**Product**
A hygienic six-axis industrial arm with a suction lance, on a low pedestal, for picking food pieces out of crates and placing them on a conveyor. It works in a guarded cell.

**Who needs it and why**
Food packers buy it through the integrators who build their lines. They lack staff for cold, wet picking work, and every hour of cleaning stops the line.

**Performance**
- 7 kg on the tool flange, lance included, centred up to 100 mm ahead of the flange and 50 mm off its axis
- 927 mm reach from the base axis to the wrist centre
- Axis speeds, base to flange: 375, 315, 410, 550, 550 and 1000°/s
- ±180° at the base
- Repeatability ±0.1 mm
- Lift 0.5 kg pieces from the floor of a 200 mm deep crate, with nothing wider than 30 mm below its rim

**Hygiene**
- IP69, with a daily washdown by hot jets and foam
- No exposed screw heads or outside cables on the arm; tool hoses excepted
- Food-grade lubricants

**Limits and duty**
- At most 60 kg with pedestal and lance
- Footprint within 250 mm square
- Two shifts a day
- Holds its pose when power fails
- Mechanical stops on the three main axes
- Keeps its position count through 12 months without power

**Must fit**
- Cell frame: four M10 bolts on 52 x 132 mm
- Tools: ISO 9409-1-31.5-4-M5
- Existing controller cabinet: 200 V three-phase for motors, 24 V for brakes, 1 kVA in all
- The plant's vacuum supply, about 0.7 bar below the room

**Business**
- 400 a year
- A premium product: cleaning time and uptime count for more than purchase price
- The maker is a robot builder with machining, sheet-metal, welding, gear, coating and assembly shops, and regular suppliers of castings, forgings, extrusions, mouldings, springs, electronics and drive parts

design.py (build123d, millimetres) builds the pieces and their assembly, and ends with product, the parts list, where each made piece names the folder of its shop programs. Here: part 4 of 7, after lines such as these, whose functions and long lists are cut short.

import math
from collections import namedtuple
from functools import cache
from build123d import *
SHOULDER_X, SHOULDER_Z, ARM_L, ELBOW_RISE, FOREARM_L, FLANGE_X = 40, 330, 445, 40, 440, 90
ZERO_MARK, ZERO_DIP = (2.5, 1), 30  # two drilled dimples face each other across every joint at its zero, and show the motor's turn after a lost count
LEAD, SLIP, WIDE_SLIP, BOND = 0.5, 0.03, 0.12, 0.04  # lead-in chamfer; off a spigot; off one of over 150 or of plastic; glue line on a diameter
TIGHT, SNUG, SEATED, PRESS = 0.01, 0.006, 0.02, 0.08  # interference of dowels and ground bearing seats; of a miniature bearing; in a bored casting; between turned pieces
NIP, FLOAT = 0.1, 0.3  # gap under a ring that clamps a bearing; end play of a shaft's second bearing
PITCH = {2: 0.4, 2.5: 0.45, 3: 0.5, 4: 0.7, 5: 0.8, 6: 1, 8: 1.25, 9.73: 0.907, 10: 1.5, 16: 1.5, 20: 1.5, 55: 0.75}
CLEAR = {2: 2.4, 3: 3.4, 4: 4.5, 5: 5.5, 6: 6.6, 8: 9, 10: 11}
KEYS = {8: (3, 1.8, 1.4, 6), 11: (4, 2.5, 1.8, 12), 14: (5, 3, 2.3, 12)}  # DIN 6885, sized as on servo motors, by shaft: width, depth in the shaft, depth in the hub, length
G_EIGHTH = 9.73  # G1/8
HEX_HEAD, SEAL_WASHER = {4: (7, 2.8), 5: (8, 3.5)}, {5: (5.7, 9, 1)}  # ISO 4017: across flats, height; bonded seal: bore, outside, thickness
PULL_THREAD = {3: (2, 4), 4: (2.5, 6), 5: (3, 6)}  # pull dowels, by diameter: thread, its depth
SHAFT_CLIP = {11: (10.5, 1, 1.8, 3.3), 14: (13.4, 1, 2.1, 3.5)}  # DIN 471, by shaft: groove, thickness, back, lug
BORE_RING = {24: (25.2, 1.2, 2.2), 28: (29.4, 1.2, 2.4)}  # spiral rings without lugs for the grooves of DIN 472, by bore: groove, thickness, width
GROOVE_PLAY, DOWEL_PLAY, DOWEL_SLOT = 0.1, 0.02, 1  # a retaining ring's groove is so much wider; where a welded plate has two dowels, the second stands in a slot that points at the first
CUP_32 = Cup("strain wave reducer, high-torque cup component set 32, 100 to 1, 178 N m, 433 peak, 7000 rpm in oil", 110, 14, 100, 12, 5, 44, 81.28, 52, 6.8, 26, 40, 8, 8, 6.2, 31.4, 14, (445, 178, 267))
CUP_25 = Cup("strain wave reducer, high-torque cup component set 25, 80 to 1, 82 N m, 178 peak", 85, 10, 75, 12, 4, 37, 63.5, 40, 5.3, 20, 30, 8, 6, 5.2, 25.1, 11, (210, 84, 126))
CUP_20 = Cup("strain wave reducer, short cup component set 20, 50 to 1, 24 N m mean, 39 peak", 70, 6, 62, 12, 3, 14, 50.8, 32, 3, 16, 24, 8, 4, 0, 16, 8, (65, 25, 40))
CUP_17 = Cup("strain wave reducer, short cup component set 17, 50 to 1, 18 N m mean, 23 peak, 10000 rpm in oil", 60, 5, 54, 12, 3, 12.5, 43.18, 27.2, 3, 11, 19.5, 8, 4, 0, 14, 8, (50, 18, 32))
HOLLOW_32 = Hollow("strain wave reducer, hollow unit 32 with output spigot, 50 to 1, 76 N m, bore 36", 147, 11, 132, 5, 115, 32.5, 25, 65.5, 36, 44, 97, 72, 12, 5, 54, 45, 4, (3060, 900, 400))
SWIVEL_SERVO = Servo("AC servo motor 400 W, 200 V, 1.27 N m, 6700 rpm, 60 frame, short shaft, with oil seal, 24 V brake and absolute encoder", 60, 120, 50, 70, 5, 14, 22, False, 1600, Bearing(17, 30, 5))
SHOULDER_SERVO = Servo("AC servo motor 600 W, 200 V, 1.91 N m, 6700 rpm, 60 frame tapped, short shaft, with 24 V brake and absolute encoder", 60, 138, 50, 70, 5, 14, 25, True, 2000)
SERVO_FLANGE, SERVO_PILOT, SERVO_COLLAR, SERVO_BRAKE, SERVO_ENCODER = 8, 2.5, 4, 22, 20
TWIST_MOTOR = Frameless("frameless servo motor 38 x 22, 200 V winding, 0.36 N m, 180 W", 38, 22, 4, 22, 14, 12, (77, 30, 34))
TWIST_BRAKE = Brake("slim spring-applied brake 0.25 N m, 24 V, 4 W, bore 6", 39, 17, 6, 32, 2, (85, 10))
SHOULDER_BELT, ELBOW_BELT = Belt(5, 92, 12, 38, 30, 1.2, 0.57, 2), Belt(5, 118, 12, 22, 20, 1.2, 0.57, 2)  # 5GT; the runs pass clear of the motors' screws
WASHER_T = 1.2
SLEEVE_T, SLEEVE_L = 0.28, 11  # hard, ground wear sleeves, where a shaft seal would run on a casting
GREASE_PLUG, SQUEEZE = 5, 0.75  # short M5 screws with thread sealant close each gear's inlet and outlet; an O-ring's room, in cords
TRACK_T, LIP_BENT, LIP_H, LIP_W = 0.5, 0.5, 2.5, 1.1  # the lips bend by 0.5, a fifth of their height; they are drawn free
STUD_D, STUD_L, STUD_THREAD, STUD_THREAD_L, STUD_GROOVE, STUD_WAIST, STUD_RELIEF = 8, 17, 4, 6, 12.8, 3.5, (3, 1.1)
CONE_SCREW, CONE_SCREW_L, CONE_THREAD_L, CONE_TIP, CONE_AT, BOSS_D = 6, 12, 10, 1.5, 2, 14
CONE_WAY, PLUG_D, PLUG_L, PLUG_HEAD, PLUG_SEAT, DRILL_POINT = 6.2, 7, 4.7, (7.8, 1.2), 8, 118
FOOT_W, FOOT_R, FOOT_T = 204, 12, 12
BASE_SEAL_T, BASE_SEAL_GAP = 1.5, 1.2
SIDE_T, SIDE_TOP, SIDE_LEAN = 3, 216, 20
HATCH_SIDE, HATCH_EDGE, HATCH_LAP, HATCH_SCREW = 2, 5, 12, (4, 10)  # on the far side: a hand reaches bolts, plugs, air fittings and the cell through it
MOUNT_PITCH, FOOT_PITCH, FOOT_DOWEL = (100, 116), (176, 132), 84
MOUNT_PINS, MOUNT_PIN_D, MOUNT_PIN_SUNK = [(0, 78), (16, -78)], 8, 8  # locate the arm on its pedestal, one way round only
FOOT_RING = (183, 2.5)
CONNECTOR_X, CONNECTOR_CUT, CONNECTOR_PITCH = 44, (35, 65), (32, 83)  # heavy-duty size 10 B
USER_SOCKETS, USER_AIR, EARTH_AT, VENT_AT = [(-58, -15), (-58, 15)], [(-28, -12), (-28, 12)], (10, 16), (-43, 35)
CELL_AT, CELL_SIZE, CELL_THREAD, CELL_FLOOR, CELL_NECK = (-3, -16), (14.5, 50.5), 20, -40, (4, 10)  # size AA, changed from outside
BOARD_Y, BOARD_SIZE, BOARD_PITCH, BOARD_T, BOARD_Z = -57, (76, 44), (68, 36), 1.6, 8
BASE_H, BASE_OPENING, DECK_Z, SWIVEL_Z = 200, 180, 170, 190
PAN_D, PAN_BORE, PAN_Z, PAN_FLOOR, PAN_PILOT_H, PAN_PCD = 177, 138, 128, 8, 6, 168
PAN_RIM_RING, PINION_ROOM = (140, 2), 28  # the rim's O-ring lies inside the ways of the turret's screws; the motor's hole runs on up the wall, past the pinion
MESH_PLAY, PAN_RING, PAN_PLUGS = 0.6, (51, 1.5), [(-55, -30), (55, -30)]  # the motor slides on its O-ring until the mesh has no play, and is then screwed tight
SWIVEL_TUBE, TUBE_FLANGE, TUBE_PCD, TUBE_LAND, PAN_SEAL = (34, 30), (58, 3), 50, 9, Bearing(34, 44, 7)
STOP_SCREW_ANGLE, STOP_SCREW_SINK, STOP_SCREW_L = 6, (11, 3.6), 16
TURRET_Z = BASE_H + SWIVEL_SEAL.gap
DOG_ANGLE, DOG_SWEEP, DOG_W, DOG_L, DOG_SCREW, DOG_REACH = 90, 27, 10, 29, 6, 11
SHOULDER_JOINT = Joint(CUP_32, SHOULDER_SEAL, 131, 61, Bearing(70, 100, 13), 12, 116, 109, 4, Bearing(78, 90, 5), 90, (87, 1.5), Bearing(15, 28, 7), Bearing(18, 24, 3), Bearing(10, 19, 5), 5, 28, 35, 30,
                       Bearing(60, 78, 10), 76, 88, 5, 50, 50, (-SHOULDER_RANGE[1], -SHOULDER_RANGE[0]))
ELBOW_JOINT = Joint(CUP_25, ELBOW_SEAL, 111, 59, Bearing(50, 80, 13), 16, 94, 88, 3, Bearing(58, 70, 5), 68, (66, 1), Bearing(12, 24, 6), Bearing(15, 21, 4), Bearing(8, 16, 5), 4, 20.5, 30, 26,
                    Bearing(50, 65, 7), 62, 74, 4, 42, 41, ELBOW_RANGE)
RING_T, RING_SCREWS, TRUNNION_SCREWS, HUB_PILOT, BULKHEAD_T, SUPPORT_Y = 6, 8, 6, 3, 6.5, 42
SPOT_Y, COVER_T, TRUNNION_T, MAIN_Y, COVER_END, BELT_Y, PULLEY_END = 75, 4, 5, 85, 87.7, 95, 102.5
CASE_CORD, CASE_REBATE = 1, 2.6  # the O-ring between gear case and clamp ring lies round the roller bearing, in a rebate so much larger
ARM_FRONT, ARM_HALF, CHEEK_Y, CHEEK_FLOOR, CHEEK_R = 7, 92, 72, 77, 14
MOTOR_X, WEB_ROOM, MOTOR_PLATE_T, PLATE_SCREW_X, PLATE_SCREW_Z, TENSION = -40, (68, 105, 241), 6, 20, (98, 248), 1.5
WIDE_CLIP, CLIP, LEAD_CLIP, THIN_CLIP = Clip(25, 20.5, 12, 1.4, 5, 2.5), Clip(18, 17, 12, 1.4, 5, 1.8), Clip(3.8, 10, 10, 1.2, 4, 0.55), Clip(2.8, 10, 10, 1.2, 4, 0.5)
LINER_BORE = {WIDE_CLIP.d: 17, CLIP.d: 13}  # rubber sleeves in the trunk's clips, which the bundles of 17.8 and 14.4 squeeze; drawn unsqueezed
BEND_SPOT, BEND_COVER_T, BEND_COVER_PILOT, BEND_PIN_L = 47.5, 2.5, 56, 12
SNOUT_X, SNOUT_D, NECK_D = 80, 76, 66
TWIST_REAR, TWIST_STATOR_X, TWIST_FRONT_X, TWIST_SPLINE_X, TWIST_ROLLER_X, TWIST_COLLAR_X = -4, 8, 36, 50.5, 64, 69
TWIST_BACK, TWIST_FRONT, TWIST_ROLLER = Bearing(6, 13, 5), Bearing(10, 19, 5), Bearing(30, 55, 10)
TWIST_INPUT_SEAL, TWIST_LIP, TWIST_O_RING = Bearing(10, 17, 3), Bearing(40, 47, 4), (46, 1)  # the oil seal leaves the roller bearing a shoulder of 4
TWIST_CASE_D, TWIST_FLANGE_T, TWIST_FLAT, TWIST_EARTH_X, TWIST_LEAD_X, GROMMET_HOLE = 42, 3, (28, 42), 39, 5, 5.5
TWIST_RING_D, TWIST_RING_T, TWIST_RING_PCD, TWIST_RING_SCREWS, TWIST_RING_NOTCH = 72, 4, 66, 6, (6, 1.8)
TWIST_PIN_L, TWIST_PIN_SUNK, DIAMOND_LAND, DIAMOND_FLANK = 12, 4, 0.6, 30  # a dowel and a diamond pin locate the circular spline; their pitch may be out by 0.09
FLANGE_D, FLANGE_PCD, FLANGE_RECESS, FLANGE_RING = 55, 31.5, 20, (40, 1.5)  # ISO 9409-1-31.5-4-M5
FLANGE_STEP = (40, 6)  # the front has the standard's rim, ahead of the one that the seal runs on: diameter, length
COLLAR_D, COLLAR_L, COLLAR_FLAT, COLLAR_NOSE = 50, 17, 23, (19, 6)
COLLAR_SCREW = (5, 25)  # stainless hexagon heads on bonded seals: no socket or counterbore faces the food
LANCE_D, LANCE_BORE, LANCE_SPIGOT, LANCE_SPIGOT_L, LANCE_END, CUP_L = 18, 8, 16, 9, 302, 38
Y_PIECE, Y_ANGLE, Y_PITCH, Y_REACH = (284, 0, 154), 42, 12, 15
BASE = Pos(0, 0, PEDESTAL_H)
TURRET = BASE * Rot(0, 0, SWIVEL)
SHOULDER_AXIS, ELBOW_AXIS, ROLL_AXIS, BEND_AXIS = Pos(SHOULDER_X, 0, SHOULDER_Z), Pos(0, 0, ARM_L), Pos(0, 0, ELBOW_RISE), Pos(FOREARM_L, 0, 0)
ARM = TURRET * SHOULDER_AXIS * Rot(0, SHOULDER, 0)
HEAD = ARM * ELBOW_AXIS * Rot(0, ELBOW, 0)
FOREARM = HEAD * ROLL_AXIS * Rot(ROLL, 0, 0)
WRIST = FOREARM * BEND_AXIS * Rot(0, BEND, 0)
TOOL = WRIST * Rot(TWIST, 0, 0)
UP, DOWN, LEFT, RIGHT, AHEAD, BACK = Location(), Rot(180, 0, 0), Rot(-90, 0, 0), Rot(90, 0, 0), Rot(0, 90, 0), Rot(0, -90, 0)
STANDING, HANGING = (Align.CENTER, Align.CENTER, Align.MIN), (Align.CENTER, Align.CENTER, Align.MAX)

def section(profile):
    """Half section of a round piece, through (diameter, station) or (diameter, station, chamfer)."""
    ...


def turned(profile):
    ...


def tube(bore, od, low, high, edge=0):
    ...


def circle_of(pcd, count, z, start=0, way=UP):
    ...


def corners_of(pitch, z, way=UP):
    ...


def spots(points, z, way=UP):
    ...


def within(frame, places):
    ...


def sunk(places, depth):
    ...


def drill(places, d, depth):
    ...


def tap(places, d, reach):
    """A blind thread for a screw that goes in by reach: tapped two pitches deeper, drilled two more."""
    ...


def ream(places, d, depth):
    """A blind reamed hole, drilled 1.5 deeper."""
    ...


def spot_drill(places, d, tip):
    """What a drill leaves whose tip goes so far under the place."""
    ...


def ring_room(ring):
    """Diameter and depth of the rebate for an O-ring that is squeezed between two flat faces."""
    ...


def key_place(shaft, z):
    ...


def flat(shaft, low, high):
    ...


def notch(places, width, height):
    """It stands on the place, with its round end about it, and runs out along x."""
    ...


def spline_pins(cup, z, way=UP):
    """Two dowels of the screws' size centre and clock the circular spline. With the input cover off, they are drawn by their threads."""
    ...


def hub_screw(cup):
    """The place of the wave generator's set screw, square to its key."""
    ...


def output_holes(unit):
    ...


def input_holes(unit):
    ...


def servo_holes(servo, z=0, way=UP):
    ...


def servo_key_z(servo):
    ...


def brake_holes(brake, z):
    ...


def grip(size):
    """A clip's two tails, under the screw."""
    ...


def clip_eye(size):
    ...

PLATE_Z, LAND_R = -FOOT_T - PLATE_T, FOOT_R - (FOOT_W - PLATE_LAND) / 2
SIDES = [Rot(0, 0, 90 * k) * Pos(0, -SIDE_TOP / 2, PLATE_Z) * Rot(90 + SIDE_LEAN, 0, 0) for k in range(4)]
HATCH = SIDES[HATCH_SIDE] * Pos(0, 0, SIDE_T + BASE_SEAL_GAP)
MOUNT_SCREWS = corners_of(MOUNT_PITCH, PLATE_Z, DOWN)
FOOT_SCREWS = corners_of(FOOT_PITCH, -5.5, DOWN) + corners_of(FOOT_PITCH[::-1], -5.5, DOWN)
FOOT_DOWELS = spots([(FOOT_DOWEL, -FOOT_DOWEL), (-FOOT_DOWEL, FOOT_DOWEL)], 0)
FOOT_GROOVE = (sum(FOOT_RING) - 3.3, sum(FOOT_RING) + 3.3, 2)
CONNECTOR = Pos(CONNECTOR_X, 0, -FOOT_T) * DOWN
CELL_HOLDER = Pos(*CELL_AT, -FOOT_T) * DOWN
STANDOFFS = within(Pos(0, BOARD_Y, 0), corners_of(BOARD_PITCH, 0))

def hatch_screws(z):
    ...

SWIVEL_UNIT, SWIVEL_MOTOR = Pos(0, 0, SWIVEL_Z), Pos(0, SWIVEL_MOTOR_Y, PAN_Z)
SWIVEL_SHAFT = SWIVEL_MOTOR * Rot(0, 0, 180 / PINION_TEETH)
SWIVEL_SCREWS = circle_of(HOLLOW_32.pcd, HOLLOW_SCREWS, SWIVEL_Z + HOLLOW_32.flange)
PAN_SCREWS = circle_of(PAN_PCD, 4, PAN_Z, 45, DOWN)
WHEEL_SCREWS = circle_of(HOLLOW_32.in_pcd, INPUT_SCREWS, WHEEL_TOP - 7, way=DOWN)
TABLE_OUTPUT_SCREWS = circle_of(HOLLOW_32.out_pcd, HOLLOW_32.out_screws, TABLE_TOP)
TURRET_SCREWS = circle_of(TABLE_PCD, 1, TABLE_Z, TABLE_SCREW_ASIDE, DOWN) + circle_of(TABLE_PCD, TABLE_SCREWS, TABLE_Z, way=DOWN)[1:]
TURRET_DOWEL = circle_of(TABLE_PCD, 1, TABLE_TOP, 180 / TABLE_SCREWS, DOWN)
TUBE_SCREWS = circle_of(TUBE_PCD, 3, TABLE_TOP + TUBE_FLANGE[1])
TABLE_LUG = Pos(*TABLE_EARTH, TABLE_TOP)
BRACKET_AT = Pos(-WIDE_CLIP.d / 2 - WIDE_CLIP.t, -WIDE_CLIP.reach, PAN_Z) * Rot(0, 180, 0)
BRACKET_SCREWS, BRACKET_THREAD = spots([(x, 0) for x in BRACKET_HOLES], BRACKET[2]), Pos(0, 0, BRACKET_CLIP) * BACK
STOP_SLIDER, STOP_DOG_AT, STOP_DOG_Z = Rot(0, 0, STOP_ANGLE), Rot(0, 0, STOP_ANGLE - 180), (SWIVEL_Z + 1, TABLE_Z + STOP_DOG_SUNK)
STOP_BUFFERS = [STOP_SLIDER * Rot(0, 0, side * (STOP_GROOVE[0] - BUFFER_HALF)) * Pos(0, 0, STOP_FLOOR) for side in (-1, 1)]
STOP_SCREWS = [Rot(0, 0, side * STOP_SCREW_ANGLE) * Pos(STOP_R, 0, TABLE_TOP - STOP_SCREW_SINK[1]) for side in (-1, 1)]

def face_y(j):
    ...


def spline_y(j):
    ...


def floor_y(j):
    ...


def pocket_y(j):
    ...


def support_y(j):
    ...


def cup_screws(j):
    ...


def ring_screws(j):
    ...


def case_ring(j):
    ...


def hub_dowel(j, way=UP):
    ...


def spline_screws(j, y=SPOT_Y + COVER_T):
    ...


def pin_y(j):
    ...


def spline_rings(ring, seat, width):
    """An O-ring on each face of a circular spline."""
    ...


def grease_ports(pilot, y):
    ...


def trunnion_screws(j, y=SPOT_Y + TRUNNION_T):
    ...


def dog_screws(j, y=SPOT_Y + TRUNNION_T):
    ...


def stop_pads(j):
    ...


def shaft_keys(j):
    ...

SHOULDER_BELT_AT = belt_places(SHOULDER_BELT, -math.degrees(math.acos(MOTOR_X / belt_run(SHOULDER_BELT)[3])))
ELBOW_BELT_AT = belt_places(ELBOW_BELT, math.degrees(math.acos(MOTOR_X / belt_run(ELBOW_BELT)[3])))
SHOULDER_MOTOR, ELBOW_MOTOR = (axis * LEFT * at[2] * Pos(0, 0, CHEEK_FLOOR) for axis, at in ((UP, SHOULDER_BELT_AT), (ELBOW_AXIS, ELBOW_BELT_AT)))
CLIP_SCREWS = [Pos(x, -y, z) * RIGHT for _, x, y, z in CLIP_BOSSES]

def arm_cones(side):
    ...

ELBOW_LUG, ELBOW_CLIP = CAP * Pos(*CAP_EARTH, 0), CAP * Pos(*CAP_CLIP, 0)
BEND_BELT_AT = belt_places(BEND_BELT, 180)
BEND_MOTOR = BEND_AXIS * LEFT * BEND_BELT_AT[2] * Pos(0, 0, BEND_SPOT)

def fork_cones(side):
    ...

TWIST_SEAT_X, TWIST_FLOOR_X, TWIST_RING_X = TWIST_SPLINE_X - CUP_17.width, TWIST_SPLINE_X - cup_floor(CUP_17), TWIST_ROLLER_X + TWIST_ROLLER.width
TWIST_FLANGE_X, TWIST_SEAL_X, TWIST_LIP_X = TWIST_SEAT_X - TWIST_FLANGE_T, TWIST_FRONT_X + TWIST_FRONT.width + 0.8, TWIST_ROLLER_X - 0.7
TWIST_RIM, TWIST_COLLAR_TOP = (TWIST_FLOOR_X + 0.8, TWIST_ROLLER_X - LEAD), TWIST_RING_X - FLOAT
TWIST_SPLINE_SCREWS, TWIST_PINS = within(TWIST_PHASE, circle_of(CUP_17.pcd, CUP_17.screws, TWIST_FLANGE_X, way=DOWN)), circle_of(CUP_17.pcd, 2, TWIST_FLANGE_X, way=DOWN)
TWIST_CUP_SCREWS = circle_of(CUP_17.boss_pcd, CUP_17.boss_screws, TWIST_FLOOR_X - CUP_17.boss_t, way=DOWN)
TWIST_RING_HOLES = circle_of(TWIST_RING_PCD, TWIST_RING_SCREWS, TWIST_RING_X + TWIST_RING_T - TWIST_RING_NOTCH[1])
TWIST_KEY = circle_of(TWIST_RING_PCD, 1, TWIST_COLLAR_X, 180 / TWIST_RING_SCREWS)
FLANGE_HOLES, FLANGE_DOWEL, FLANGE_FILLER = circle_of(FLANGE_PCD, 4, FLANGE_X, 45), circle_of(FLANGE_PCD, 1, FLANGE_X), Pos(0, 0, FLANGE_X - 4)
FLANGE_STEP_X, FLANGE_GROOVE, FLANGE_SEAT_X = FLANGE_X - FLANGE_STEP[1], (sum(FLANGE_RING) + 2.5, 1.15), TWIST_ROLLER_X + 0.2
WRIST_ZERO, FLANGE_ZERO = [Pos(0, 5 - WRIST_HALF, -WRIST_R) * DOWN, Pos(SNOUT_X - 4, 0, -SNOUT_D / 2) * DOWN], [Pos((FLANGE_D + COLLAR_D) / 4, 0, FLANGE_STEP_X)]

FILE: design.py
@cache
def make_twist_front_case():
    """The clamp ring's screws press the roller bearing into it, and its collar on the wrist's shoulder, where a dowel clocks it."""
    od, collar, inside, (rebate, deep) = CUP_17.od - SLIP, TWIST_RING_D - 0.1, round(CUP_17.teeth_d + 2), ring_room(TWIST_O_RING)
    thick = TWIST_COLLAR_TOP - TWIST_COLLAR_X
    with BuildPart() as case:
        revolve(section([(rebate, TWIST_SPLINE_X), (od, TWIST_SPLINE_X, 0.3), (od, TWIST_COLLAR_X), (collar, TWIST_COLLAR_X, 0.3), (collar, TWIST_COLLAR_TOP, 0.3), (TWIST_ROLLER.od, TWIST_COLLAR_TOP, LEAD),
                         (TWIST_ROLLER.od, TWIST_ROLLER_X), (TWIST_LIP.od, TWIST_ROLLER_X, 0.3), (TWIST_LIP.od, TWIST_LIP_X - TWIST_LIP.width), (inside, TWIST_LIP_X - TWIST_LIP.width),
                         (inside, TWIST_SPLINE_X + deep), (rebate, TWIST_SPLINE_X + deep)]), Axis.Z)
        tap(sunk(TWIST_SPLINE_SCREWS, TWIST_SPLINE_X - TWIST_FLANGE_X), CUP_17.screw, 4)
        ream(sunk(TWIST_PINS, TWIST_SPLINE_X - TWIST_FLANGE_X), CUP_17.screw - TIGHT, TWIST_PIN_SUNK)
        drill(circle_of(TWIST_RING_PCD, TWIST_RING_SCREWS, TWIST_COLLAR_TOP), CLEAR[3], thick)
        drill(sunk(TWIST_KEY, -thick), 3 - TIGHT, thick)
    return case.part


@cache
def make_twist_end_plate():
    low, top, seat = TWIST_REAR, TWIST_REAR + 1 + TWIST_BACK.width, TWIST_MOTOR.od + BOND + PRESS
    with BuildPart() as plate:
        revolve(section([(11, low), (TWIST_CASE_D, low), (TWIST_CASE_D, low + 1.5), (seat, low + 1.5), (seat, top, LEAD), (TWIST_BACK.od + BOND, top, 0.3),
                         (TWIST_BACK.od + BOND, low + 1 - FLOAT), (11, low + 1 - FLOAT)]), Axis.Z)
        drill(brake_holes(TWIST_BRAKE, top), TWIST_BRAKE.screw, top - low)
    return plate.part


@cache
def make_twist_shaft():
    """The front bearing's seat runs on under the seal's lip, and is hardened there."""
    low, back, magnets = TWIST_REAR - TWIST_BRAKE.length - 5.5, TWIST_REAR + 1 + TWIST_BACK.width, TWIST_STATOR_X + TWIST_MOTOR.stack + 2
    tail, rear, rotor, front, end = TWIST_BRAKE.bore - BOND, TWIST_BACK.bore + SNUG, TWIST_MOTOR.bore - BOND, TWIST_FRONT.bore + SNUG, CUP_17.shaft - BOND
    with BuildPart() as shaft:
        revolve(section([(0, low), (tail, low, 0.3), (tail, TWIST_REAR), (rear, TWIST_REAR + 1), (rear, back), (8, back), (8, back + 2), (rotor, back + 2, LEAD), (rotor, magnets), (15.6, magnets),
                         (15.6, magnets + 1.5), (12.5, magnets + 1.5), (12.5, TWIST_FRONT_X), (front, TWIST_FRONT_X), (front, TWIST_SEAT_X, 0.3), (end, TWIST_SEAT_X), (end, TWIST_SPLINE_X, 0.3),
                         (0, TWIST_SPLINE_X)]), Axis.Z)
        flat(CUP_17.shaft, TWIST_SEAT_X, TWIST_SPLINE_X)
    return shaft.part


@cache
def make_twist_disc():
    """The cup's screws draw it on the roller bearing's inner ring, clear of the flange. A liquid gasket seals it to the ring, and the oil seal runs on its hardened rim."""
    pilot, low, (back, front), face = CUP_17.bore - SLIP, TWIST_FLOOR_X - CUP_17.boss_t + LEAD, TWIST_RIM, TWIST_ROLLER.bore + 8
    with BuildPart() as disc:
        revolve(section([(3, low), (pilot, low, LEAD), (pilot, TWIST_FLOOR_X), (CUP_17.boss, TWIST_FLOOR_X), (CUP_17.boss, back), (TWIST_LIP.bore, back, LEAD), (TWIST_LIP.bore, front, 0.3), (face, front),
                         (face, TWIST_ROLLER_X), (pilot, TWIST_ROLLER_X), (pilot, TWIST_ROLLER_X + 2, LEAD), (3, TWIST_ROLLER_X + 2)]), Axis.Z)
        drill(sunk(TWIST_CUP_SCREWS, CUP_17.boss_t), CLEAR[CUP_17.boss_screw], TWIST_ROLLER_X - TWIST_FLOOR_X)
    return disc.part


@cache
def make_twist_ring():
    with BuildPart() as ring:
        add(tube(TWIST_LIP.od, TWIST_RING_D - 0.1, TWIST_RING_X, TWIST_RING_X + TWIST_RING_T))
        notch(TWIST_RING_HOLES, *TWIST_RING_NOTCH)
        drill(TWIST_RING_HOLES, CLEAR[3], TWIST_RING_T)
    return ring.part


@cache
def make_flange_seal():
    """Lies over the clamp ring's screws, with its lip on the flange."""
    low, od, root, lip, top = TWIST_RING_X + TWIST_RING_T, TWIST_RING_D - BOND, FLANGE_D + 4, FLANGE_D - 2 * LIP_BENT, SNOUT_X + LIP_H
    return turned([(root, low), (od, low, 0.6), (od, SNOUT_X), (root + 2, SNOUT_X + 0.5), (lip + 1.4, top + 0.7), (lip, top), (root, SNOUT_X)])


@cache
def make_tool_flange():
    """Its O-ring lies round the foot of the step."""
    back, low, seat, floor = TWIST_RING_X + TWIST_RING_T + 0.5, FLANGE_SEAT_X, TWIST_ROLLER.bore + TIGHT, FLANGE_FILLER.position.Z
    (rim, _), (groove, deep) = FLANGE_STEP, FLANGE_GROOVE
    with BuildPart() as flange:
        revolve(section([(0, low + 2.3), (CUP_17.bore, low + 2.3), (CUP_17.bore, low, 0.3), (seat, low, LEAD), (seat, TWIST_RING_X), (40, TWIST_RING_X), (40, back),
                         (FLANGE_D, back, LEAD), (FLANGE_D, FLANGE_STEP_X, LEAD), (groove, FLANGE_STEP_X), (groove, FLANGE_STEP_X - deep), (rim, FLANGE_STEP_X - deep), (rim, FLANGE_X, LEAD),
                         (FLANGE_RECESS, FLANGE_X, LEAD), (FLANGE_RECESS, floor), (0, floor)]), Axis.Z)
        tap(circle_of(CUP_17.boss_pcd, CUP_17.boss_screws, low, way=DOWN), CUP_17.boss_screw, 6.8)
        tap(FLANGE_HOLES, 5, COLLAR_REACH)
        ream(FLANGE_DOWEL, 5.01, 6)
        tap([FLANGE_FILLER], GREASE_PLUG, 5)
        drill([FLANGE_FILLER], GREASE_PLUG - PITCH[GREASE_PLUG], floor - low)  # the gear's oil is changed through here
        spot_drill(FLANGE_ZERO, ZERO_MARK[0], 0.45)  # less deep, and so 1.5 wide: it shows beside the lance's collar
    return flange.part


# Suction lance

COLLAR_END = FLANGE_X + COLLAR_L
LANCE_X = COLLAR_END + COLLAR_NOSE[1]
COLLAR_SCREWS, COLLAR_REACH = circle_of(FLANGE_PCD, 4, COLLAR_END, 45), COLLAR_SCREW[1] - COLLAR_L - SEAL_WASHER[5][2]
COLLAR_PORT = Pos(-COLLAR_FLAT, 0, FLANGE_X + COLLAR_L / 2 + 0.5) * BACK


@cache
def make_lance_collar():
    """It bears on the flange's step, outside the O-ring, and just clears the flange's face."""
    pilot, skirt, face = FLANGE_RECESS - SLIP, FLANGE_STEP[0] + FLOAT, FLANGE_X + NIP
    with BuildPart() as collar:
        revolve(section([(0, FLANGE_X - 3), (pilot, FLANGE_X - 3, LEAD), (pilot, face), (skirt, face), (skirt, FLANGE_STEP_X), (COLLAR_D, FLANGE_STEP_X), (COLLAR_D, COLLAR_END, 1), (COLLAR_NOSE[0], COLLAR_END), (COLLAR_NOSE[0], LANCE_X, 0.3),
                         (0, LANCE_X)]), Axis.Z)
        drill([Pos(0, 0, LANCE_X)], LANCE_SPIGOT, LANCE_X - FLANGE_X - 6)
        drill(COLLAR_SCREWS, CLEAR[5], COLLAR_L)
        ream([at * DOWN for at in FLANGE_DOWEL], 5 - TIGHT, 5)
        with Locations(COLLAR_PORT):
            Box(2 * COLLAR_L, COLLAR_D, 5, align=STANDING, mode=Mode.SUBTRACT)
        tap([COLLAR_PORT], G_EIGHTH, 6)
        drill([COLLAR_PORT], 4.5, COLLAR_FLAT)
    return collar.part


@cache
def make_lance_tube():
    low, spigot = LANCE_X - LANCE_SPIGOT_L, LANCE_SPIGOT - 0.1
    with BuildPart() as lance:
        revolve(section([(LANCE_BORE, low), (spigot, low, LEAD), (spigot, LANCE_X), (LANCE_D, LANCE_X), (LANCE_D, LANCE_END, LEAD), (LANCE_BORE, LANCE_END)]), Axis.Z)
        tap([Pos(0, 0, LANCE_END)], G_EIGHTH, 7.5)
    return lance.part


# Where everything sits

A356, AL6061, AL7075, STAINLESS, STEEL, ALLOY = "aluminium A356", "aluminium 6061-T6", "aluminium 7075-T6", "stainless steel 316", "steel C45", "alloy steel 42CrMo4"
WHITE, BLUE, GREY, BRIGHT, BLACK = "#f4f3f1 paint", "#1b2a9b rubber", "#dcdcda rubber", "stainless steel", "black plastic"


def made(folder, material, finish=None, **more):
    return {"folder": folder, "material": material, "finish": finish or ("aluminium" if "aluminium" in material else BRIGHT if material == STAINLESS else "blackened steel"), **more}


def bought(name, material=None, finish=None, grams=None, threads=None, **more):
    given = {"bought": name, "material": material, "finish": finish, "grams": grams, "threads": threads, **more}
    return {key: value for key, value in given.items() if value is not None}


def xyz(at, point=(0, 0, 0)):
    return [round(v, 3) for v in (at * Pos(*point)).position]


def heading(at, way=(0, 0, 1)):
    return [round(v, 6) for v in ((at * Pos(*way)).position - at.position).normalized()]


def threads(places, d, depth, male=False):
    return [{"male": male, "d": d, "pitch": PITCH[d], "from": xyz(at), "to": xyz(at, (0, 0, -depth))} for at in places]


def bearing_part(kind, bearing, rating, grams, material="bearing steel", finish="bright steel"):
    return bought(f"{kind} bearing {bearing.bore} x {bearing.od} x {bearing.width}, {rating}", material, finish, grams)


def seal_entry(size):
    return bought(f"radial shaft seal {size.bore} x {size.od} x {size.width}, FKM", "rubber FKM", "brown rubber", round((size.od ** 2 - size.bore ** 2) * size.width / 700, 1))


def sleeve_entry(d):
    return bought(f"shaft wear sleeve for {d} mm, {SLEEVE_L} wide, hard stainless, plunge-ground, flange torn off", "stainless steel 304", BRIGHT, round(d * SLEEVE_T * SLEEVE_L / 40, 1))


def ring_entry(ring):
    return bought(f"ORING {ring[0]}x{ring[1]}", "rubber FKM")


def hex_entry(d, length):
    return bought(f"hexagon screw ISO 4017 M{d} x {length}, A4-80, polished", STAINLESS, BRIGHT, round(d * d * (length + 2 * d) / 160, 1), threads([UP], d, length, True))


def washer_entry(d):
    bore, od, t = SEAL_WASHER[d]
    return bought(f"bonded seal washer M{d}, {bore} x {od} x {t}, self-centring, stainless 316 with food-grade EPDM", STAINLESS, BRIGHT, 0.3)


def pull_dowel_entry(d, length):
    thread, depth = PULL_THREAD[d]
    return bought(f"pull dowel pin {d} m6 x {length}, tapped M{thread}, with air flat, hardened steel, form of ISO 8735", "bearing steel", "bright steel", round(d * d * length / 175, 1),
                  threads([lift(length)], thread, depth))


def shaft_clip_entry(shaft):
    groove, t, _, _ = SHAFT_CLIP[shaft]
    return bought(f"shaft circlip DIN 471 {shaft} x {t}, groove {groove} x {t + GROOVE_PLAY:.1f}", "spring steel", "blackened steel", round(shaft / 24, 1), flexible=True)


def bore_ring_entry(d):
    groove, t, _ = BORE_RING[d]
    return bought(f"spiral retaining ring (circlip without lugs) for a {d} bore, {t} thick, DIN 472 groove {groove} x {t + GROOVE_PLAY:.1f}", "spring steel", "blackened steel", round(d / 15, 1), flexible=True)


def liner_entry(size):
    return bought(f"slit cable sleeve {LINER_BORE[size.d]} x {size.d}, {size.width} long, EPDM 50 Shore A", "rubber EPDM", "black rubber", round((size.d ** 2 - LINER_BORE[size.d] ** 2) * size.width / 1100, 1))


def pulley_name(belt, teeth, shaft):
    return f"timing pulley {belt.pitch}GT, {teeth} teeth, {belt.width} mm belt, one flange, bore {shaft}, keyway" + " and set screw" * (shaft < 10)


def belt_entry(belt):
    length = belt.teeth * belt.pitch
    return bought(f"timing belt {belt.pitch}GT, round-tooth {belt.pitch} mm, {belt.width} wide, endless, {length} long, {belt.teeth} teeth", "rubber", "black rubber",
                  round(length * belt.width * belt.pitch / 1300), flexible=True)


def clip_entry(size):
    return bought(f"nylon P-clip {size.d} mm, {size.width} wide, M{size.screw}, black", "PA6", BLACK, size.grams)


def clip_at(screw, size, turn):
    return screw * Rot(0, 0, turn) * Pos(-size.reach, 0, 0)


def lift(z):
    return Pos(0, 0, z)


SHOULDER_FIXED, SHOULDER_GEAR = TURRET * SHOULDER_AXIS, ARM * LEFT
ELBOW_FIXED, ELBOW_GEAR = HEAD, ARM * ELBOW_AXIS * LEFT
SHOULDER_INPUT, SHOULDER_ROTOR = SHOULDER_GEAR * SHOULDER_BELT_AT[1], SHOULDER_GEAR * SHOULDER_BELT_AT[3] * lift(CHEEK_FLOOR)
ELBOW_INPUT, ELBOW_ROTOR = ELBOW_GEAR * ELBOW_BELT_AT[1], ELBOW_GEAR * ELBOW_BELT_AT[3] * lift(CHEEK_FLOOR)
ROLL_LINE, TWIST_LINE, TOOL_LINE = FOREARM * AHEAD, WRIST * AHEAD, TOOL * AHEAD
BEND_GEAR, BEND_SIDE = FOREARM * BEND_AXIS * LEFT, FOREARM * BEND_AXIS * RIGHT
BEND_INPUT, BEND_ROTOR, BEND_CASE = BEND_GEAR * BEND_BELT_AT[1], BEND_GEAR * BEND_BELT_AT[3] * lift(BEND_SPOT), FOREARM * BEND_MOTOR * Rot(0, 0, 90)
TWIST_BRAKE_AT = WRIST * Pos(TWIST_REAR, 0, 0) * BACK * Rot(0, 0, 90)
Y_AT = FOREARM * Pos(*Y_PIECE) * Rot(0, Y_ANGLE, 0)
BASE_CLIP_AT = clip_at(BASE * BRACKET_AT * BRACKET_THREAD, WIDE_CLIP, -90)
LOWER_CLIP_AT = clip_at(ARM * CLIP_SCREWS[0], WIDE_CLIP, 180)
UPPER_CLIP_AT = clip_at(ARM * CLIP_SCREWS[1], CLIP, 180)
ELBOW_CLIP_AT = clip_at(HEAD * ELBOW_CLIP, CLIP, 90)
ARM_CONES, FORK_CONES = arm_cones(1) + arm_cones(-1), fork_cones(1) + fork_cones(-1)
CONE = bought(f"cone-point set screw ISO 4027 M{CONE_SCREW} x {CONE_SCREW_L}, A4", STAINLESS, BRIGHT, 2.1, threads([lift(CONE_SCREW_L)], CONE_SCREW, CONE_SCREW_L - 2.3, True))
PLUG = bought(f"sealing plug for a {CONE_WAY} hole, head {PLUG_HEAD[0]} with pry notch, white food-grade silicone", "silicone", "#f4f3f1 rubber", 0.2)
LUG = bought("crimp ring lug for M4 and 1.5 mm2, tinned copper", "copper", "tin", 1)
STUD_THREADS = threads([lift(STUD_THREAD_L)], STUD_THREAD, STUD_THREAD_L - STUD_RELIEF[1], True)
GREASE_SCREW = bought(f"ISO7380 M{GREASE_PLUG}x5")
SMALL_KEY = bought("parallel key DIN6885 A 3 x 3 x 6, steel C45", STEEL, "bright steel", 0.4)
KEY_SCREW = Pos(CUP_20.shaft / 2 - KEYS[8][1] + KEYS[8][0] + 3, 0, 0) * AHEAD
PULLEY_THREAD = threads([Pos(8.5, 0, 0) * AHEAD], 3, 3)

# Every piece: the body that carries it, the places of its copies, and what it is
PARTS = {
    # Pedestal head and foot
    "Base": ("base", [BASE], made("base", A356, WHITE)),
    "Pedestal flange": ("base", [UP], made("pedestal_flange", STAINLESS)),
    "Pedestal side": ("base", within(BASE, SIDES[:HATCH_SIDE] + SIDES[HATCH_SIDE + 1:]), made("pedestal_side", STAINLESS)),
    "Pedestal hatch side": ("base", [BASE * SIDES[HATCH_SIDE]], made("pedestal_hatch_side", STAINLESS)),
    "Hatch gasket": ("base", [BASE * SIDES[HATCH_SIDE] * lift(SIDE_T)], made("hatch_gasket", "silicone", "#2a52c8 rubber")),
    "Pedestal hatch": ("base", [BASE * HATCH], made("pedestal_hatch", STAINLESS)),
    "Hatch screw": ("base", within(BASE * HATCH, hatch_screws(SIDE_T)), hex_entry(*HATCH_SCREW)),
    "Pedestal plate": ("base", [BASE * lift(PLATE_Z)], made("pedestal_plate", STAINLESS)),

    "Base seal": ("base", [BASE * lift(-FOOT_T - BASE_SEAL_T)], made("base_seal", "silicone", "#2a52c8 rubber")),
    "Mounting pin": ("base", within(BASE, spots(MOUNT_PINS, -FOOT_T - MOUNT_PIN_SUNK)), bought("ISO2338 8x14")),
    "Mounting screw": ("base", within(BASE, MOUNT_SCREWS), bought("ISO4762 M10x35")),
    "Foot plate": ("base", [BASE], made("foot_plate", STAINLESS)),
    "Mounting boss": ("base", within(BASE, corners_of(MOUNT_PITCH, 0, DOWN)), made("mount_boss", STAINLESS)),
    "Foot gasket": ("base", [BASE * lift(-BASE_SEAL_T)], made("base_seal", "silicone", GREY)),
    "Foot O-ring": ("base", [BASE * lift(FOOT_RING[1] / 2 - FOOT_GROOVE[2])], bought("ORING 183x2.5", "rubber EPDM")),
    "Foot screw": ("base", within(BASE, FOOT_SCREWS), bought("ISO4762 M6x16")),
    "Foot dowel": ("base", within(BASE, sunk(FOOT_DOWELS, 6)), bought("ISO2338 6x16")),
    "Robot connector": ("base", [BASE * CONNECTOR],
                        bought("heavy-duty connector size 10 B, 42 poles and earth, 250 V 10 A, bulkhead housing with gasket, hood with lever", "aluminium", "grey paint", 210)),
    "Connector hood": ("base", [BASE * CONNECTOR],
                       bought("heavy-duty connector size 10 B, 42 poles and earth, 250 V 10 A, bulkhead housing with gasket, hood with lever", "aluminium", "grey paint", 260)),
    "Connector screw": ("base", within(BASE * CONNECTOR, corners_of(CONNECTOR_PITCH, 4)), bought("ISO4762 M4x10")),
    "Base socket": ("base", within(BASE, spots(USER_SOCKETS, -FOOT_T, DOWN)),
                    bought("sealed M12 panel plug, 8 pins, front mount M16 x 1.5, 30 V 2 A", "brass", "nickel", 24, threads([UP], 16, FOOT_T, True))),
    "Base air fitting": ("base", within(BASE, spots(USER_AIR, -FOOT_T, DOWN)),
                         bought("push-in bulkhead fitting G1/8, with O-ring, 6 mm tube outside and 4 mm inside, stainless, 10 bar", STAINLESS, BRIGHT, 18, threads([UP], G_EIGHTH, 12, True))),
    "Vent": ("base", within(BASE, spots([VENT_AT], -FOOT_T, DOWN)),
             bought("pressure compensation plug G1/8 with PTFE membrane and seal, IP69K, stainless", STAINLESS, BRIGHT, 8, threads([UP], G_EIGHTH, 9, True))),
    "Cell holder": ("base", [BASE * CELL_HOLDER],
                    bought("sealed panel holder for one AA cell, M20 x 1.5, with plug lead", "PA6-GF30", BLACK, 12, threads([UP], CELL_THREAD, FOOT_T, True) + threads([lift(CELL_NECK[1])], CELL_THREAD, 6, True))),
    "Cell": ("base", [BASE * CELL_HOLDER * lift(CELL_FLOOR)], bought("primary lithium cell ER14505, size AA, 3.6 V, 2.4 Ah", "steel", "violet paint", 18)),
    "Cell cap": ("base", [BASE * CELL_HOLDER], bought("screw cap of the panel holder, with contact and seal", "PA6-GF30", BLACK, 4, threads([lift(CELL_NECK[1])], CELL_THREAD, 6))),
    "Earth lug": ("base", within(BASE, spots([EARTH_AT], 0, Rot(0, 0, -90))), LUG),
    "Earth screw": ("base", within(BASE, spots([EARTH_AT], 0.8)), bought("ISO4762 M4x6")),
    "Board standoff": ("base", within(BASE, STANDOFFS),
                       bought("male-female hexagon standoff M3 x 8 + 6, 5.5 across flats, brass", "brass", "brass", 1.78, threads([lift(-0.75)], 3, 5.25, True) + threads([lift(BOARD_Z)], 3, 6))),
    "Encoder board": ("base", [BASE * Pos(0, BOARD_Y, BOARD_Z)], made("encoder_board", "FR4", "green")),
    "Board screw": ("base", within(BASE, sunk(STANDOFFS, -BOARD_Z - BOARD_T)), bought("ISO4762 M3x6")),
    # Swivel
    "Swivel seal": ("base", [BASE * lift(BASE_H)], made("swivel_seal", "rubber FKM", BLUE)),
    "Swivel reducer housing": ("base", [BASE * SWIVEL_UNIT], bought(HOLLOW_32.name, "alloy steel", "grey steel", HOLLOW_32.grams[0])),
    "Swivel reducer output": ("turret", [TURRET * SWIVEL_UNIT],
                              bought(HOLLOW_32.name, "bearing steel", "bright steel", HOLLOW_32.grams[1], threads(output_holes(HOLLOW_32), HOLLOW_32.out_screw, 1.8 * HOLLOW_32.out_screw))),
    "Swivel reducer input": ("swivel input", [BASE * SWIVEL_UNIT], bought(HOLLOW_32.name, "alloy steel", "bright steel", HOLLOW_32.grams[2], threads(input_holes(HOLLOW_32), HOLLOW_32.in_screw, 6.2))),
    "Swivel reducer screw": ("base", within(BASE, SWIVEL_SCREWS), bought("ISO4762 M5x20")),
    "Swivel wheel": ("swivel input", [BASE], made("swivel_wheel", ALLOY)),
    "Swivel wheel screw": ("swivel input", within(BASE, WHEEL_SCREWS), bought("ISO4762 M4x12")),
    "Gear pan": ("base", [BASE], made("gear_pan", AL6061)),
    "Pan seal": ("base", [BASE * lift(PAN_Z + PAN_FLOOR - PAN_SEAL.width)], seal_entry(PAN_SEAL)),
    "Pan O-ring": ("base", [BASE * SWIVEL_MOTOR * lift(ring_room(PAN_RING)[1] / 2)], ring_entry(PAN_RING)),
    "Pan rim O-ring": ("base", [BASE * lift(DECK_Z - ring_room(PAN_RIM_RING)[1] / 2)], ring_entry(PAN_RIM_RING)),
    "Pan grease plug": ("base", within(BASE, spots(PAN_PLUGS, PAN_Z, DOWN)), GREASE_SCREW),
    "Pan screw": ("base", within(BASE, PAN_SCREWS), bought("ISO4762 M5x50")),
    "Harness bracket": ("base", [BASE * BRACKET_AT], made("harness_bracket", "mild steel S235", "zinc steel")),
    "Bracket screw": ("base", within(BASE * BRACKET_AT, BRACKET_SCREWS), bought("ISO4762 M5x12")),
    "Base clip": ("base", [BASE_CLIP_AT], clip_entry(WIDE_CLIP)),
    "Base clip liner": ("base", [BASE_CLIP_AT * clip_eye(WIDE_CLIP)], liner_entry(WIDE_CLIP)),
    "Base clip screw": ("base", [BASE * BRACKET_AT * BRACKET_THREAD * lift(grip(WIDE_CLIP))], bought("ISO7380 M5x8")),
    "Swivel motor housing": ("base", [BASE * SWIVEL_MOTOR], bought(SWIVEL_SERVO.name, "aluminium", "black paint", 0.2 * SWIVEL_SERVO.grams)),
    "Swivel motor stator": ("base", [BASE * SWIVEL_MOTOR], bought(SWIVEL_SERVO.name, "copper", "copper", 0.35 * SWIVEL_SERVO.grams)),
    "Swivel motor brake": ("base", [BASE * SWIVEL_MOTOR], bought(SWIVEL_SERVO.name, "steel", "grey steel", 0.22 * SWIVEL_SERVO.grams)),
    "Swivel motor encoder": ("base", [BASE * SWIVEL_MOTOR], bought(SWIVEL_SERVO.name, "PBT-GF30", "#b3261e plastic", 0.05 * SWIVEL_SERVO.grams)),
    "Swivel motor seal": ("base", [BASE * SWIVEL_MOTOR * lift(SERVO_PILOT - SWIVEL_SERVO.oil_seal.width)], bought(SWIVEL_SERVO.name, "rubber FKM", "brown rubber", 4)),
    "Swivel motor rotor": ("swivel rotor", [BASE * SWIVEL_SHAFT], bought(SWIVEL_SERVO.name, "steel", "bright steel", 0.18 * SWIVEL_SERVO.grams, threads([lift(SWIVEL_SERVO.reach)], 5, 12))),
    "Swivel motor screw": ("base", within(BASE * SWIVEL_MOTOR, servo_holes(SWIVEL_SERVO, -SERVO_FLANGE, DOWN)), bought("ISO4762 M5x16")),
    "Swivel motor key": ("swivel rotor", [BASE * SWIVEL_SHAFT * key_place(14, servo_key_z(SWIVEL_SERVO))], bought("parallel key DIN6885 A 5 x 5 x 12, steel C45", STEEL, "bright steel", 2.2)),
    "Swivel pinion": ("swivel rotor", [BASE * SWIVEL_SHAFT], made("swivel_pinion", ALLOY)),
    "Swivel motor washer": ("swivel rotor", [BASE * SWIVEL_SHAFT * lift(SWIVEL_SERVO.reach + 0.5)], bought("large or penny washer M5, 20 x 1.2, zinc steel", "mild steel", "zinc steel", 2.75)),
    "Swivel motor end screw": ("swivel rotor", [BASE * SWIVEL_SHAFT * lift(SWIVEL_SERVO.reach + 0.5 + WASHER_T)], bought("ISO7380 M5x10")),
    "Turret": ("turret", [TURRET], made("turret", A356, WHITE)),
    "Turntable": ("turret", [TURRET], made("turntable", STEEL)),
    "Turntable screw": ("turret", within(TURRET, TABLE_OUTPUT_SCREWS), bought("ISO4762 M5x16")),
    "Turret screw": ("turret", within(TURRET, TURRET_SCREWS), bought("ISO4762 M6x25")),
    "Turret dowel": ("turret", within(TURRET, sunk(TURRET_DOWEL, 8)), bought("ISO2338 6x16")),
    "Swivel stop dog": ("turret", [TURRET * STOP_DOG_AT], made("swivel_stop_dog", STEEL)),
    "Swivel dog screw": ("turret", within(TURRET * STOP_DOG_AT, STOP_SCREWS), bought(f"ISO7380 M{DOG_SCREW}x{STOP_SCREW_L}")),
    "Swivel stop slider": ("stop slider", [BASE * STOP_SLIDER], made("stop_slider", ALLOY)),
    "Swivel stop buffer": ("base", within(BASE, STOP_BUFFERS), made("swivel_buffer", "rubber NBR", "black rubber")),
    "Swivel tube": ("turret", [TURRET], made("swivel_tube", STEEL)),
    "Swivel tube screw": ("turret", within(TURRET, TUBE_SCREWS), bought("ISO7380 M3x8")),
    "Turret earth lug": ("turret", [TURRET * TABLE_LUG * Rot(0, 0, 90)], LUG),
    "Turret earth screw": ("turret", [TURRET * TABLE_LUG * lift(0.8)], bought("ISO4762 M4x6")),
    "Swivel track": ("turret", [TURRET * lift(TURRET_Z)], made("swivel_track", STAINLESS)),
    # Shoulder
    "Lower arm": ("arm", [ARM], made("lower_arm", A356, WHITE)),
    "Shoulder seal": ("turret", [SHOULDER_FIXED * way * lift(SHOULDER_JOINT.barrel) for way in (LEFT, RIGHT)], made("shoulder_seal", "rubber FKM", BLUE)),
    "Shoulder track": ("arm", [ARM * RIGHT * lift(face_y(SHOULDER_JOINT) - TRACK_T)], made("shoulder_track", STAINLESS)),
    "Shoulder gear track": ("arm", [SHOULDER_GEAR * lift(face_y(SHOULDER_JOINT) - TRACK_T)], made("shoulder_gear_track", STAINLESS)),
    "Shoulder gear case": ("arm", [SHOULDER_GEAR], made("shoulder_gear_case", STEEL)),
    "Shoulder roller inner ring": ("turret", [SHOULDER_GEAR * lift(SHOULDER_JOINT.roller_y)], bearing_part("crossed roller", SHOULDER_JOINT.roller, "split outer ring, 27.7 kN", 150)),
    "Shoulder roller outer ring": ("arm", [SHOULDER_GEAR * lift(SHOULDER_JOINT.roller_y)], bearing_part("crossed roller", SHOULDER_JOINT.roller, "split outer ring, 27.7 kN", 200)),
    "Shoulder clamp ring": ("arm", [SHOULDER_GEAR], made("shoulder_clamp_ring", STEEL)),
    "Shoulder case O-ring": ("arm", [SHOULDER_GEAR * lift(SHOULDER_JOINT.roller_y + SQUEEZE * CASE_CORD / 2)], ring_entry(case_ring(SHOULDER_JOINT))),
    "Shoulder grease seal": ("arm", [SHOULDER_GEAR * lift(SHOULDER_JOINT.roller_y - RING_T)], seal_entry(SHOULDER_JOINT.lip)),
    "Shoulder wear sleeve": ("turret", [SHOULDER_FIXED * LEFT * lift(pocket_y(SHOULDER_JOINT))], sleeve_entry(SHOULDER_JOINT.lip.bore)),
    "Shoulder ring screw": ("arm", within(SHOULDER_GEAR, ring_screws(SHOULDER_JOINT)), bought("ISO4762 M4x12")),
    "Shoulder hub": ("turret", [SHOULDER_FIXED * LEFT], made("shoulder_hub", STEEL)),
    "Shoulder hub dowel": ("turret", within(SHOULDER_FIXED * LEFT, sunk(hub_dowel(SHOULDER_JOINT), 6)), bought("ISO2338 5x12")),
    "Shoulder circular spline": ("arm", [SHOULDER_GEAR * lift(spline_y(SHOULDER_JOINT))], bought(CUP_32.name, "cast iron", "grey steel", CUP_32.grams[0])),
    "Shoulder spline O-ring": ("arm", within(SHOULDER_GEAR, spline_rings(SHOULDER_JOINT.o_ring, spline_y(SHOULDER_JOINT), CUP_32.width)), ring_entry(SHOULDER_JOINT.o_ring)),
    "Shoulder spline dowel": ("arm", within(SHOULDER_GEAR, spline_pins(CUP_32, pin_y(SHOULDER_JOINT))), pull_dowel_entry(CUP_32.screw, SHOULDER_JOINT.pin_l)),
    "Shoulder flexspline": ("turret", [SHOULDER_FIXED * LEFT * lift(spline_y(SHOULDER_JOINT))], bought(CUP_32.name, "alloy steel", "bright steel", CUP_32.grams[1])),
    "Shoulder wave generator": ("shoulder input", [SHOULDER_INPUT * lift(spline_y(SHOULDER_JOINT))],
                                bought(CUP_32.name, "bearing steel", "bright steel", CUP_32.grams[2], threads([hub_screw(CUP_32)], 4, 4.5))),
    "Shoulder hub set screw": ("shoulder input", [SHOULDER_INPUT * lift(spline_y(SHOULDER_JOINT)) * hub_screw(CUP_32)], bought("ISO4026 M4x5")),
    "Shoulder generator circlip": ("shoulder input", [SHOULDER_INPUT * lift(spline_y(SHOULDER_JOINT)) * DOWN], shaft_clip_entry(CUP_32.shaft)),
    "Shoulder cup screw": ("turret", within(SHOULDER_FIXED * LEFT, cup_screws(SHOULDER_JOINT)), bought("ISO4762 M8x40")),
    "Shoulder input shaft": ("shoulder input", [SHOULDER_INPUT], made("shoulder_input_shaft", ALLOY)),
    "Shoulder shaft key": ("shoulder input", within(SHOULDER_INPUT, shaft_keys(SHOULDER_JOINT)), bought("parallel key DIN6885 A 5 x 5 x 12, steel C45", STEEL, "bright steel", 2.2)),
    "Shoulder nose bearing inner ring": ("shoulder input", [SHOULDER_GEAR * lift(floor_y(SHOULDER_JOINT) + CUP_32.boss_t - SHOULDER_JOINT.nose.width)], bought("BEARING 6800")),
    "Shoulder nose bearing outer ring": ("turret", [SHOULDER_GEAR * lift(floor_y(SHOULDER_JOINT) + CUP_32.boss_t - SHOULDER_JOINT.nose.width)], bought("BEARING 6800")),
    "Shoulder input bearing inner ring": ("shoulder input", [SHOULDER_GEAR * lift(MAIN_Y - SHOULDER_JOINT.main.width)], bought("BEARING 6902")),
    "Shoulder input bearing outer ring": ("arm", [SHOULDER_GEAR * lift(MAIN_Y - SHOULDER_JOINT.main.width)], bought("BEARING 6902")),
    "Shoulder input cover": ("arm", [SHOULDER_GEAR], made("shoulder_input_cover", AL7075)),
    "Shoulder bearing circlip": ("arm", [SHOULDER_GEAR * lift(MAIN_Y)], bore_ring_entry(SHOULDER_JOINT.main.od)),
    "Shoulder input seal": ("arm", [SHOULDER_GEAR * lift(MAIN_Y - SHOULDER_JOINT.main.width) * DOWN], seal_entry(SHOULDER_JOINT.input_seal)),
    "Shoulder grease plug": ("arm", within(SHOULDER_GEAR, grease_ports(SHOULDER_JOINT.cover_pilot, SPOT_Y + COVER_T)), GREASE_SCREW),
    "Shoulder spline screw": ("arm", within(SHOULDER_GEAR, spline_screws(SHOULDER_JOINT)), bought("ISO4762 M5x35")),
    "Shoulder gear pulley": ("shoulder input", [SHOULDER_INPUT * lift(BELT_Y)], bought(pulley_name(SHOULDER_BELT, SHOULDER_BELT.gear_teeth, 14), "aluminium", "aluminium", 105)),
    "Shoulder shaft washer": ("shoulder input", [SHOULDER_INPUT * lift(PULLEY_END)], bought("large or penny washer M5, 20 x 1.2, zinc steel", "mild steel", "zinc steel", 2.75)),
    "Shoulder shaft end screw": ("shoulder input", [SHOULDER_INPUT * lift(PULLEY_END + WASHER_T)], bought("ISO7380 M5x10")),
    "Shoulder support inner ring": ("arm", [ARM * RIGHT * lift(support_y(SHOULDER_JOINT))], bearing_part("thin section", SHOULDER_JOINT.support, "radial, 11.4 kN", 42.7)),
    "Shoulder support outer ring": ("turret", [ARM * RIGHT * lift(support_y(SHOULDER_JOINT))], bearing_part("thin section", SHOULDER_JOINT.support, "radial, 11.4 kN", 48.6)),
    "Shoulder support balls": ("turret", [ARM * RIGHT * lift(support_y(SHOULDER_JOINT))],
                               bearing_part("thin section", SHOULDER_JOINT.support, "radial, 11.4 kN", 11.9, "steel balls in a brass cage", "brass")),
    "Shoulder trunnion": ("arm", [ARM * RIGHT], made("shoulder_trunnion", STEEL)),
    "Shoulder trunnion screw": ("arm", within(ARM * RIGHT, trunnion_screws(SHOULDER_JOINT)), bought("ISO4762 M5x12")),
    "Shoulder stop dog": ("arm", [ARM * RIGHT], made("shoulder_stop_dog", STEEL)),
    "Shoulder dog screw": ("arm", within(ARM * RIGHT, dog_screws(SHOULDER_JOINT)), bought("ISO7380 M6x16")),
    "Shoulder stop pad": ("turret", within(SHOULDER_FIXED * RIGHT, stop_pads(SHOULDER_JOINT)), made("stop_pad", "rubber NBR", "black rubber")),
    "Shoulder motor housing": ("arm", [ARM * SHOULDER_MOTOR],
                               bought(SHOULDER_SERVO.name, "aluminium", "black paint", 0.2 * SHOULDER_SERVO.grams, threads(servo_holes(SHOULDER_SERVO), SHOULDER_SERVO.screw, SERVO_FLANGE))),
    "Shoulder motor stator": ("arm", [ARM * SHOULDER_MOTOR], bought(SHOULDER_SERVO.name, "copper", "copper", 0.35 * SHOULDER_SERVO.grams)),
    "Shoulder motor brake": ("arm", [ARM * SHOULDER_MOTOR], bought(SHOULDER_SERVO.name, "steel", "grey steel", 0.22 * SHOULDER_SERVO.grams)),
    "Shoulder motor encoder": ("arm", [ARM * SHOULDER_MOTOR], bought(SHOULDER_SERVO.name, "PBT-GF30", "#b3261e plastic", 0.05 * SHOULDER_SERVO.grams)),
    "Shoulder motor rotor": ("shoulder rotor", [SHOULDER_ROTOR], bought(SHOULDER_SERVO.name, "steel", "bright steel", 0.18 * SHOULDER_SERVO.grams, threads([lift(SHOULDER_SERVO.reach)], 5, 12))),
    "Shoulder motor screw": ("arm", within(ARM * SHOULDER_MOTOR, servo_holes(SHOULDER_SERVO, MOTOR_PLATE_T)), bought("ISO7380 M5x12")),
    "Shoulder motor key": ("shoulder rotor", [SHOULDER_ROTOR * key_place(14, servo_key_z(SHOULDER_SERVO))], bought("parallel key DIN6885 A 5 x 5 x 12, steel C45", STEEL, "bright steel", 2.2)),
    "Shoulder motor pulley": ("shoulder rotor", [SHOULDER_ROTOR * lift(BELT_Y - CHEEK_FLOOR)], bought(pulley_name(SHOULDER_BELT, SHOULDER_BELT.motor_teeth, 14), "aluminium", "aluminium", 60)),
    "Shoulder motor washer": ("shoulder rotor", [SHOULDER_ROTOR * lift(PULLEY_END - CHEEK_FLOOR)], bought("large or penny washer M5, 20 x 1.2, zinc steel", "mild steel", "zinc steel", 2.75)),
    "Shoulder motor end screw": ("shoulder rotor", [SHOULDER_ROTOR * lift(PULLEY_END - CHEEK_FLOOR + WASHER_T)], bought("ISO7380 M5x10")),
    "Shoulder belt": ("arm", [SHOULDER_GEAR * SHOULDER_BELT_AT[0] * lift(BELT_Y)], belt_entry(SHOULDER_BELT)),
    # Elbow
    "Elbow": ("elbow", [HEAD], made("elbow", A356, WHITE)),
    "Elbow seal": ("elbow", [ELBOW_FIXED * way * lift(ELBOW_JOINT.barrel) for way in (LEFT, RIGHT)], made("elbow_seal", "rubber FKM", BLUE)),
    "Elbow track": ("arm", [ARM * ELBOW_AXIS * RIGHT * lift(face_y(ELBOW_JOINT) - TRACK_T)], made("elbow_track", STAINLESS)),
    "Elbow gear track": ("arm", [ELBOW_GEAR * lift(face_y(ELBOW_JOINT) - TRACK_T)], made("elbow_gear_track", STAINLESS)),
    "Elbow gear case": ("arm", [ELBOW_GEAR], made("elbow_gear_case", AL7075)),
    "Elbow roller inner ring": ("elbow", [ELBOW_GEAR * lift(ELBOW_JOINT.roller_y)], bearing_part("crossed roller", ELBOW_JOINT.roller, "split outer ring, 20.9 kN", 113)),
    "Elbow roller outer ring": ("arm", [ELBOW_GEAR * lift(ELBOW_JOINT.roller_y)], bearing_part("crossed roller", ELBOW_JOINT.roller, "split outer ring, 20.9 kN", 157)),
    "Elbow clamp ring": ("arm", [ELBOW_GEAR], made("elbow_clamp_ring", AL7075)),
    "Elbow case O-ring": ("arm", [ELBOW_GEAR * lift(ELBOW_JOINT.roller_y + SQUEEZE * CASE_CORD / 2)], ring_entry(case_ring(ELBOW_JOINT))),
    "Elbow grease seal": ("arm", [ELBOW_GEAR * lift(ELBOW_JOINT.roller_y - RING_T)], seal_entry(ELBOW_JOINT.lip)),
    "Elbow wear sleeve": ("elbow", [ELBOW_FIXED * LEFT * lift(pocket_y(ELBOW_JOINT))], sleeve_entry(ELBOW_JOINT.lip.bore)),
    "Elbow ring screw": ("arm", within(ELBOW_GEAR, ring_screws(ELBOW_JOINT)), bought("ISO4762 M3x12")),
    "Elbow hub": ("elbow", [ELBOW_FIXED * LEFT], made("elbow_hub", STEEL)),
    "Elbow hub dowel": ("elbow", within(ELBOW_FIXED * LEFT, sunk(hub_dowel(ELBOW_JOINT), 6)), bought("ISO2338 4x12")),
    "Elbow circular spline": ("arm", [ELBOW_GEAR * lift(spline_y(ELBOW_JOINT))], bought(CUP_25.name, "cast iron", "grey steel", CUP_25.grams[0])),
    "Elbow spline O-ring": ("arm", within(ELBOW_GEAR, spline_rings(ELBOW_JOINT.o_ring, spline_y(ELBOW_JOINT), CUP_25.width)), ring_entry(ELBOW_JOINT.o_ring)),
    "Elbow spline dowel": ("arm", within(ELBOW_GEAR, spline_pins(CUP_25, pin_y(ELBOW_JOINT))), pull_dowel_entry(CUP_25.screw, ELBOW_JOINT.pin_l)),
    "Elbow flexspline": ("elbow", [ELBOW_FIXED * LEFT * lift(spline_y(ELBOW_JOINT))], bought(CUP_25.name, "alloy steel", "bright steel", CUP_25.grams[1])),
    "Elbow wave generator": ("elbow input", [ELBOW_INPUT * lift(spline_y(ELBOW_JOINT))],
                             bought(CUP_25.name, "bearing steel", "bright steel", CUP_25.grams[2], threads([hub_screw(CUP_25)], 4, 4.5))),
    "Elbow hub set screw": ("elbow input", [ELBOW_INPUT * lift(spline_y(ELBOW_JOINT)) * hub_screw(CUP_25)], bought("ISO4026 M4x5")),
    "Elbow generator circlip": ("elbow input", [ELBOW_INPUT * lift(spline_y(ELBOW_JOINT)) * DOWN], shaft_clip_entry(CUP_25.shaft)),
    "Elbow cup screw": ("elbow", within(ELBOW_FIXED * LEFT, cup_screws(ELBOW_JOINT)), bought("ISO4762 M6x40")),
    "Elbow input shaft": ("elbow input", [ELBOW_INPUT], made("elbow_input_shaft", ALLOY)),
    "Elbow shaft key": ("elbow input", within(ELBOW_INPUT, shaft_keys(ELBOW_JOINT)), bought("parallel key DIN6885 A 4 x 4 x 12, steel C45", STEEL, "bright steel", 1.4)),
    "Elbow nose bearing inner ring": ("elbow input", [ELBOW_GEAR * lift(floor_y(ELBOW_JOINT) + CUP_25.boss_t - ELBOW_JOINT.nose.width)], bought("BEARING 688")),
    "Elbow nose bearing outer ring": ("elbow", [ELBOW_GEAR * lift(floor_y(ELBOW_JOINT) + CUP_25.boss_t - ELBOW_JOINT.nose.width)], bought("BEARING 688")),
    "Elbow input bearing inner ring": ("elbow input", [ELBOW_GEAR * lift(MAIN_Y - ELBOW_JOINT.main.width)], bought("BEARING 6901")),
    "Elbow input bearing outer ring": ("arm", [ELBOW_GEAR * lift(MAIN_Y - ELBOW_JOINT.main.width)], bought("BEARING 6901")),
    "Elbow input cover": ("arm", [ELBOW_GEAR], made("elbow_input_cover", AL7075)),
    "Elbow bearing circlip": ("arm", [ELBOW_GEAR * lift(MAIN_Y)], bore_ring_entry(ELBOW_JOINT.main.od)),
    "Elbow input seal": ("arm", [ELBOW_GEAR * lift(MAIN_Y - ELBOW_JOINT.main.width) * DOWN], seal_entry(ELBOW_JOINT.input_seal)),
    "Elbow grease plug": ("arm", within(ELBOW_GEAR, grease_ports(ELBOW_JOINT.cover_pilot, SPOT_Y + COVER_T)), GREASE_SCREW),
    "Elbow spline screw": ("arm", within(ELBOW_GEAR, spline_screws(ELBOW_JOINT)), bought("ISO4762 M4x30")),
    "Elbow gear pulley": ("elbow input", [ELBOW_INPUT * lift(BELT_Y)], bought(pulley_name(ELBOW_BELT, ELBOW_BELT.gear_teeth, 11), "aluminium", "aluminium", 31)),
    "Elbow shaft washer": ("elbow input", [ELBOW_INPUT * lift(PULLEY_END)], bought("large or penny washer M4, 16 x 1.2, zinc steel", "mild steel", "zinc steel", 1.76)),
    "Elbow shaft end screw": ("elbow input", [ELBOW_INPUT * lift(PULLEY_END + WASHER_T)], bought("ISO7380 M4x10")),
    "Elbow support inner ring": ("arm", [ARM * ELBOW_AXIS * RIGHT * lift(support_y(ELBOW_JOINT))], bearing_part("thin section", ELBOW_JOINT.support, "radial, 6.1 kN", 20.7)),
    "Elbow support outer ring": ("elbow", [ARM * ELBOW_AXIS * RIGHT * lift(support_y(ELBOW_JOINT))], bearing_part("thin section", ELBOW_JOINT.support, "radial, 6.1 kN", 23.6)),
    "Elbow support balls": ("elbow", [ARM * ELBOW_AXIS * RIGHT * lift(support_y(ELBOW_JOINT))],
                            bearing_part("thin section", ELBOW_JOINT.support, "radial, 6.1 kN", 6.9, "steel balls in a brass cage", "brass")),
    "Elbow trunnion": ("arm", [ARM * ELBOW_AXIS * RIGHT], made("elbow_trunnion", AL7075)),
    "Elbow trunnion screw": ("arm", within(ARM * ELBOW_AXIS * RIGHT, trunnion_screws(ELBOW_JOINT)), bought("ISO4762 M4x12")),
    "Elbow stop dog": ("arm", [ARM * ELBOW_AXIS * RIGHT], made("elbow_stop_dog", STEEL)),
    "Elbow dog screw": ("arm", within(ARM * ELBOW_AXIS * RIGHT, dog_screws(ELBOW_JOINT)), bought("ISO7380 M6x16")),
    "Elbow stop pad": ("elbow", within(ELBOW_FIXED * RIGHT, stop_pads(ELBOW_JOINT)), made("stop_pad", "rubber NBR", "black rubber")),
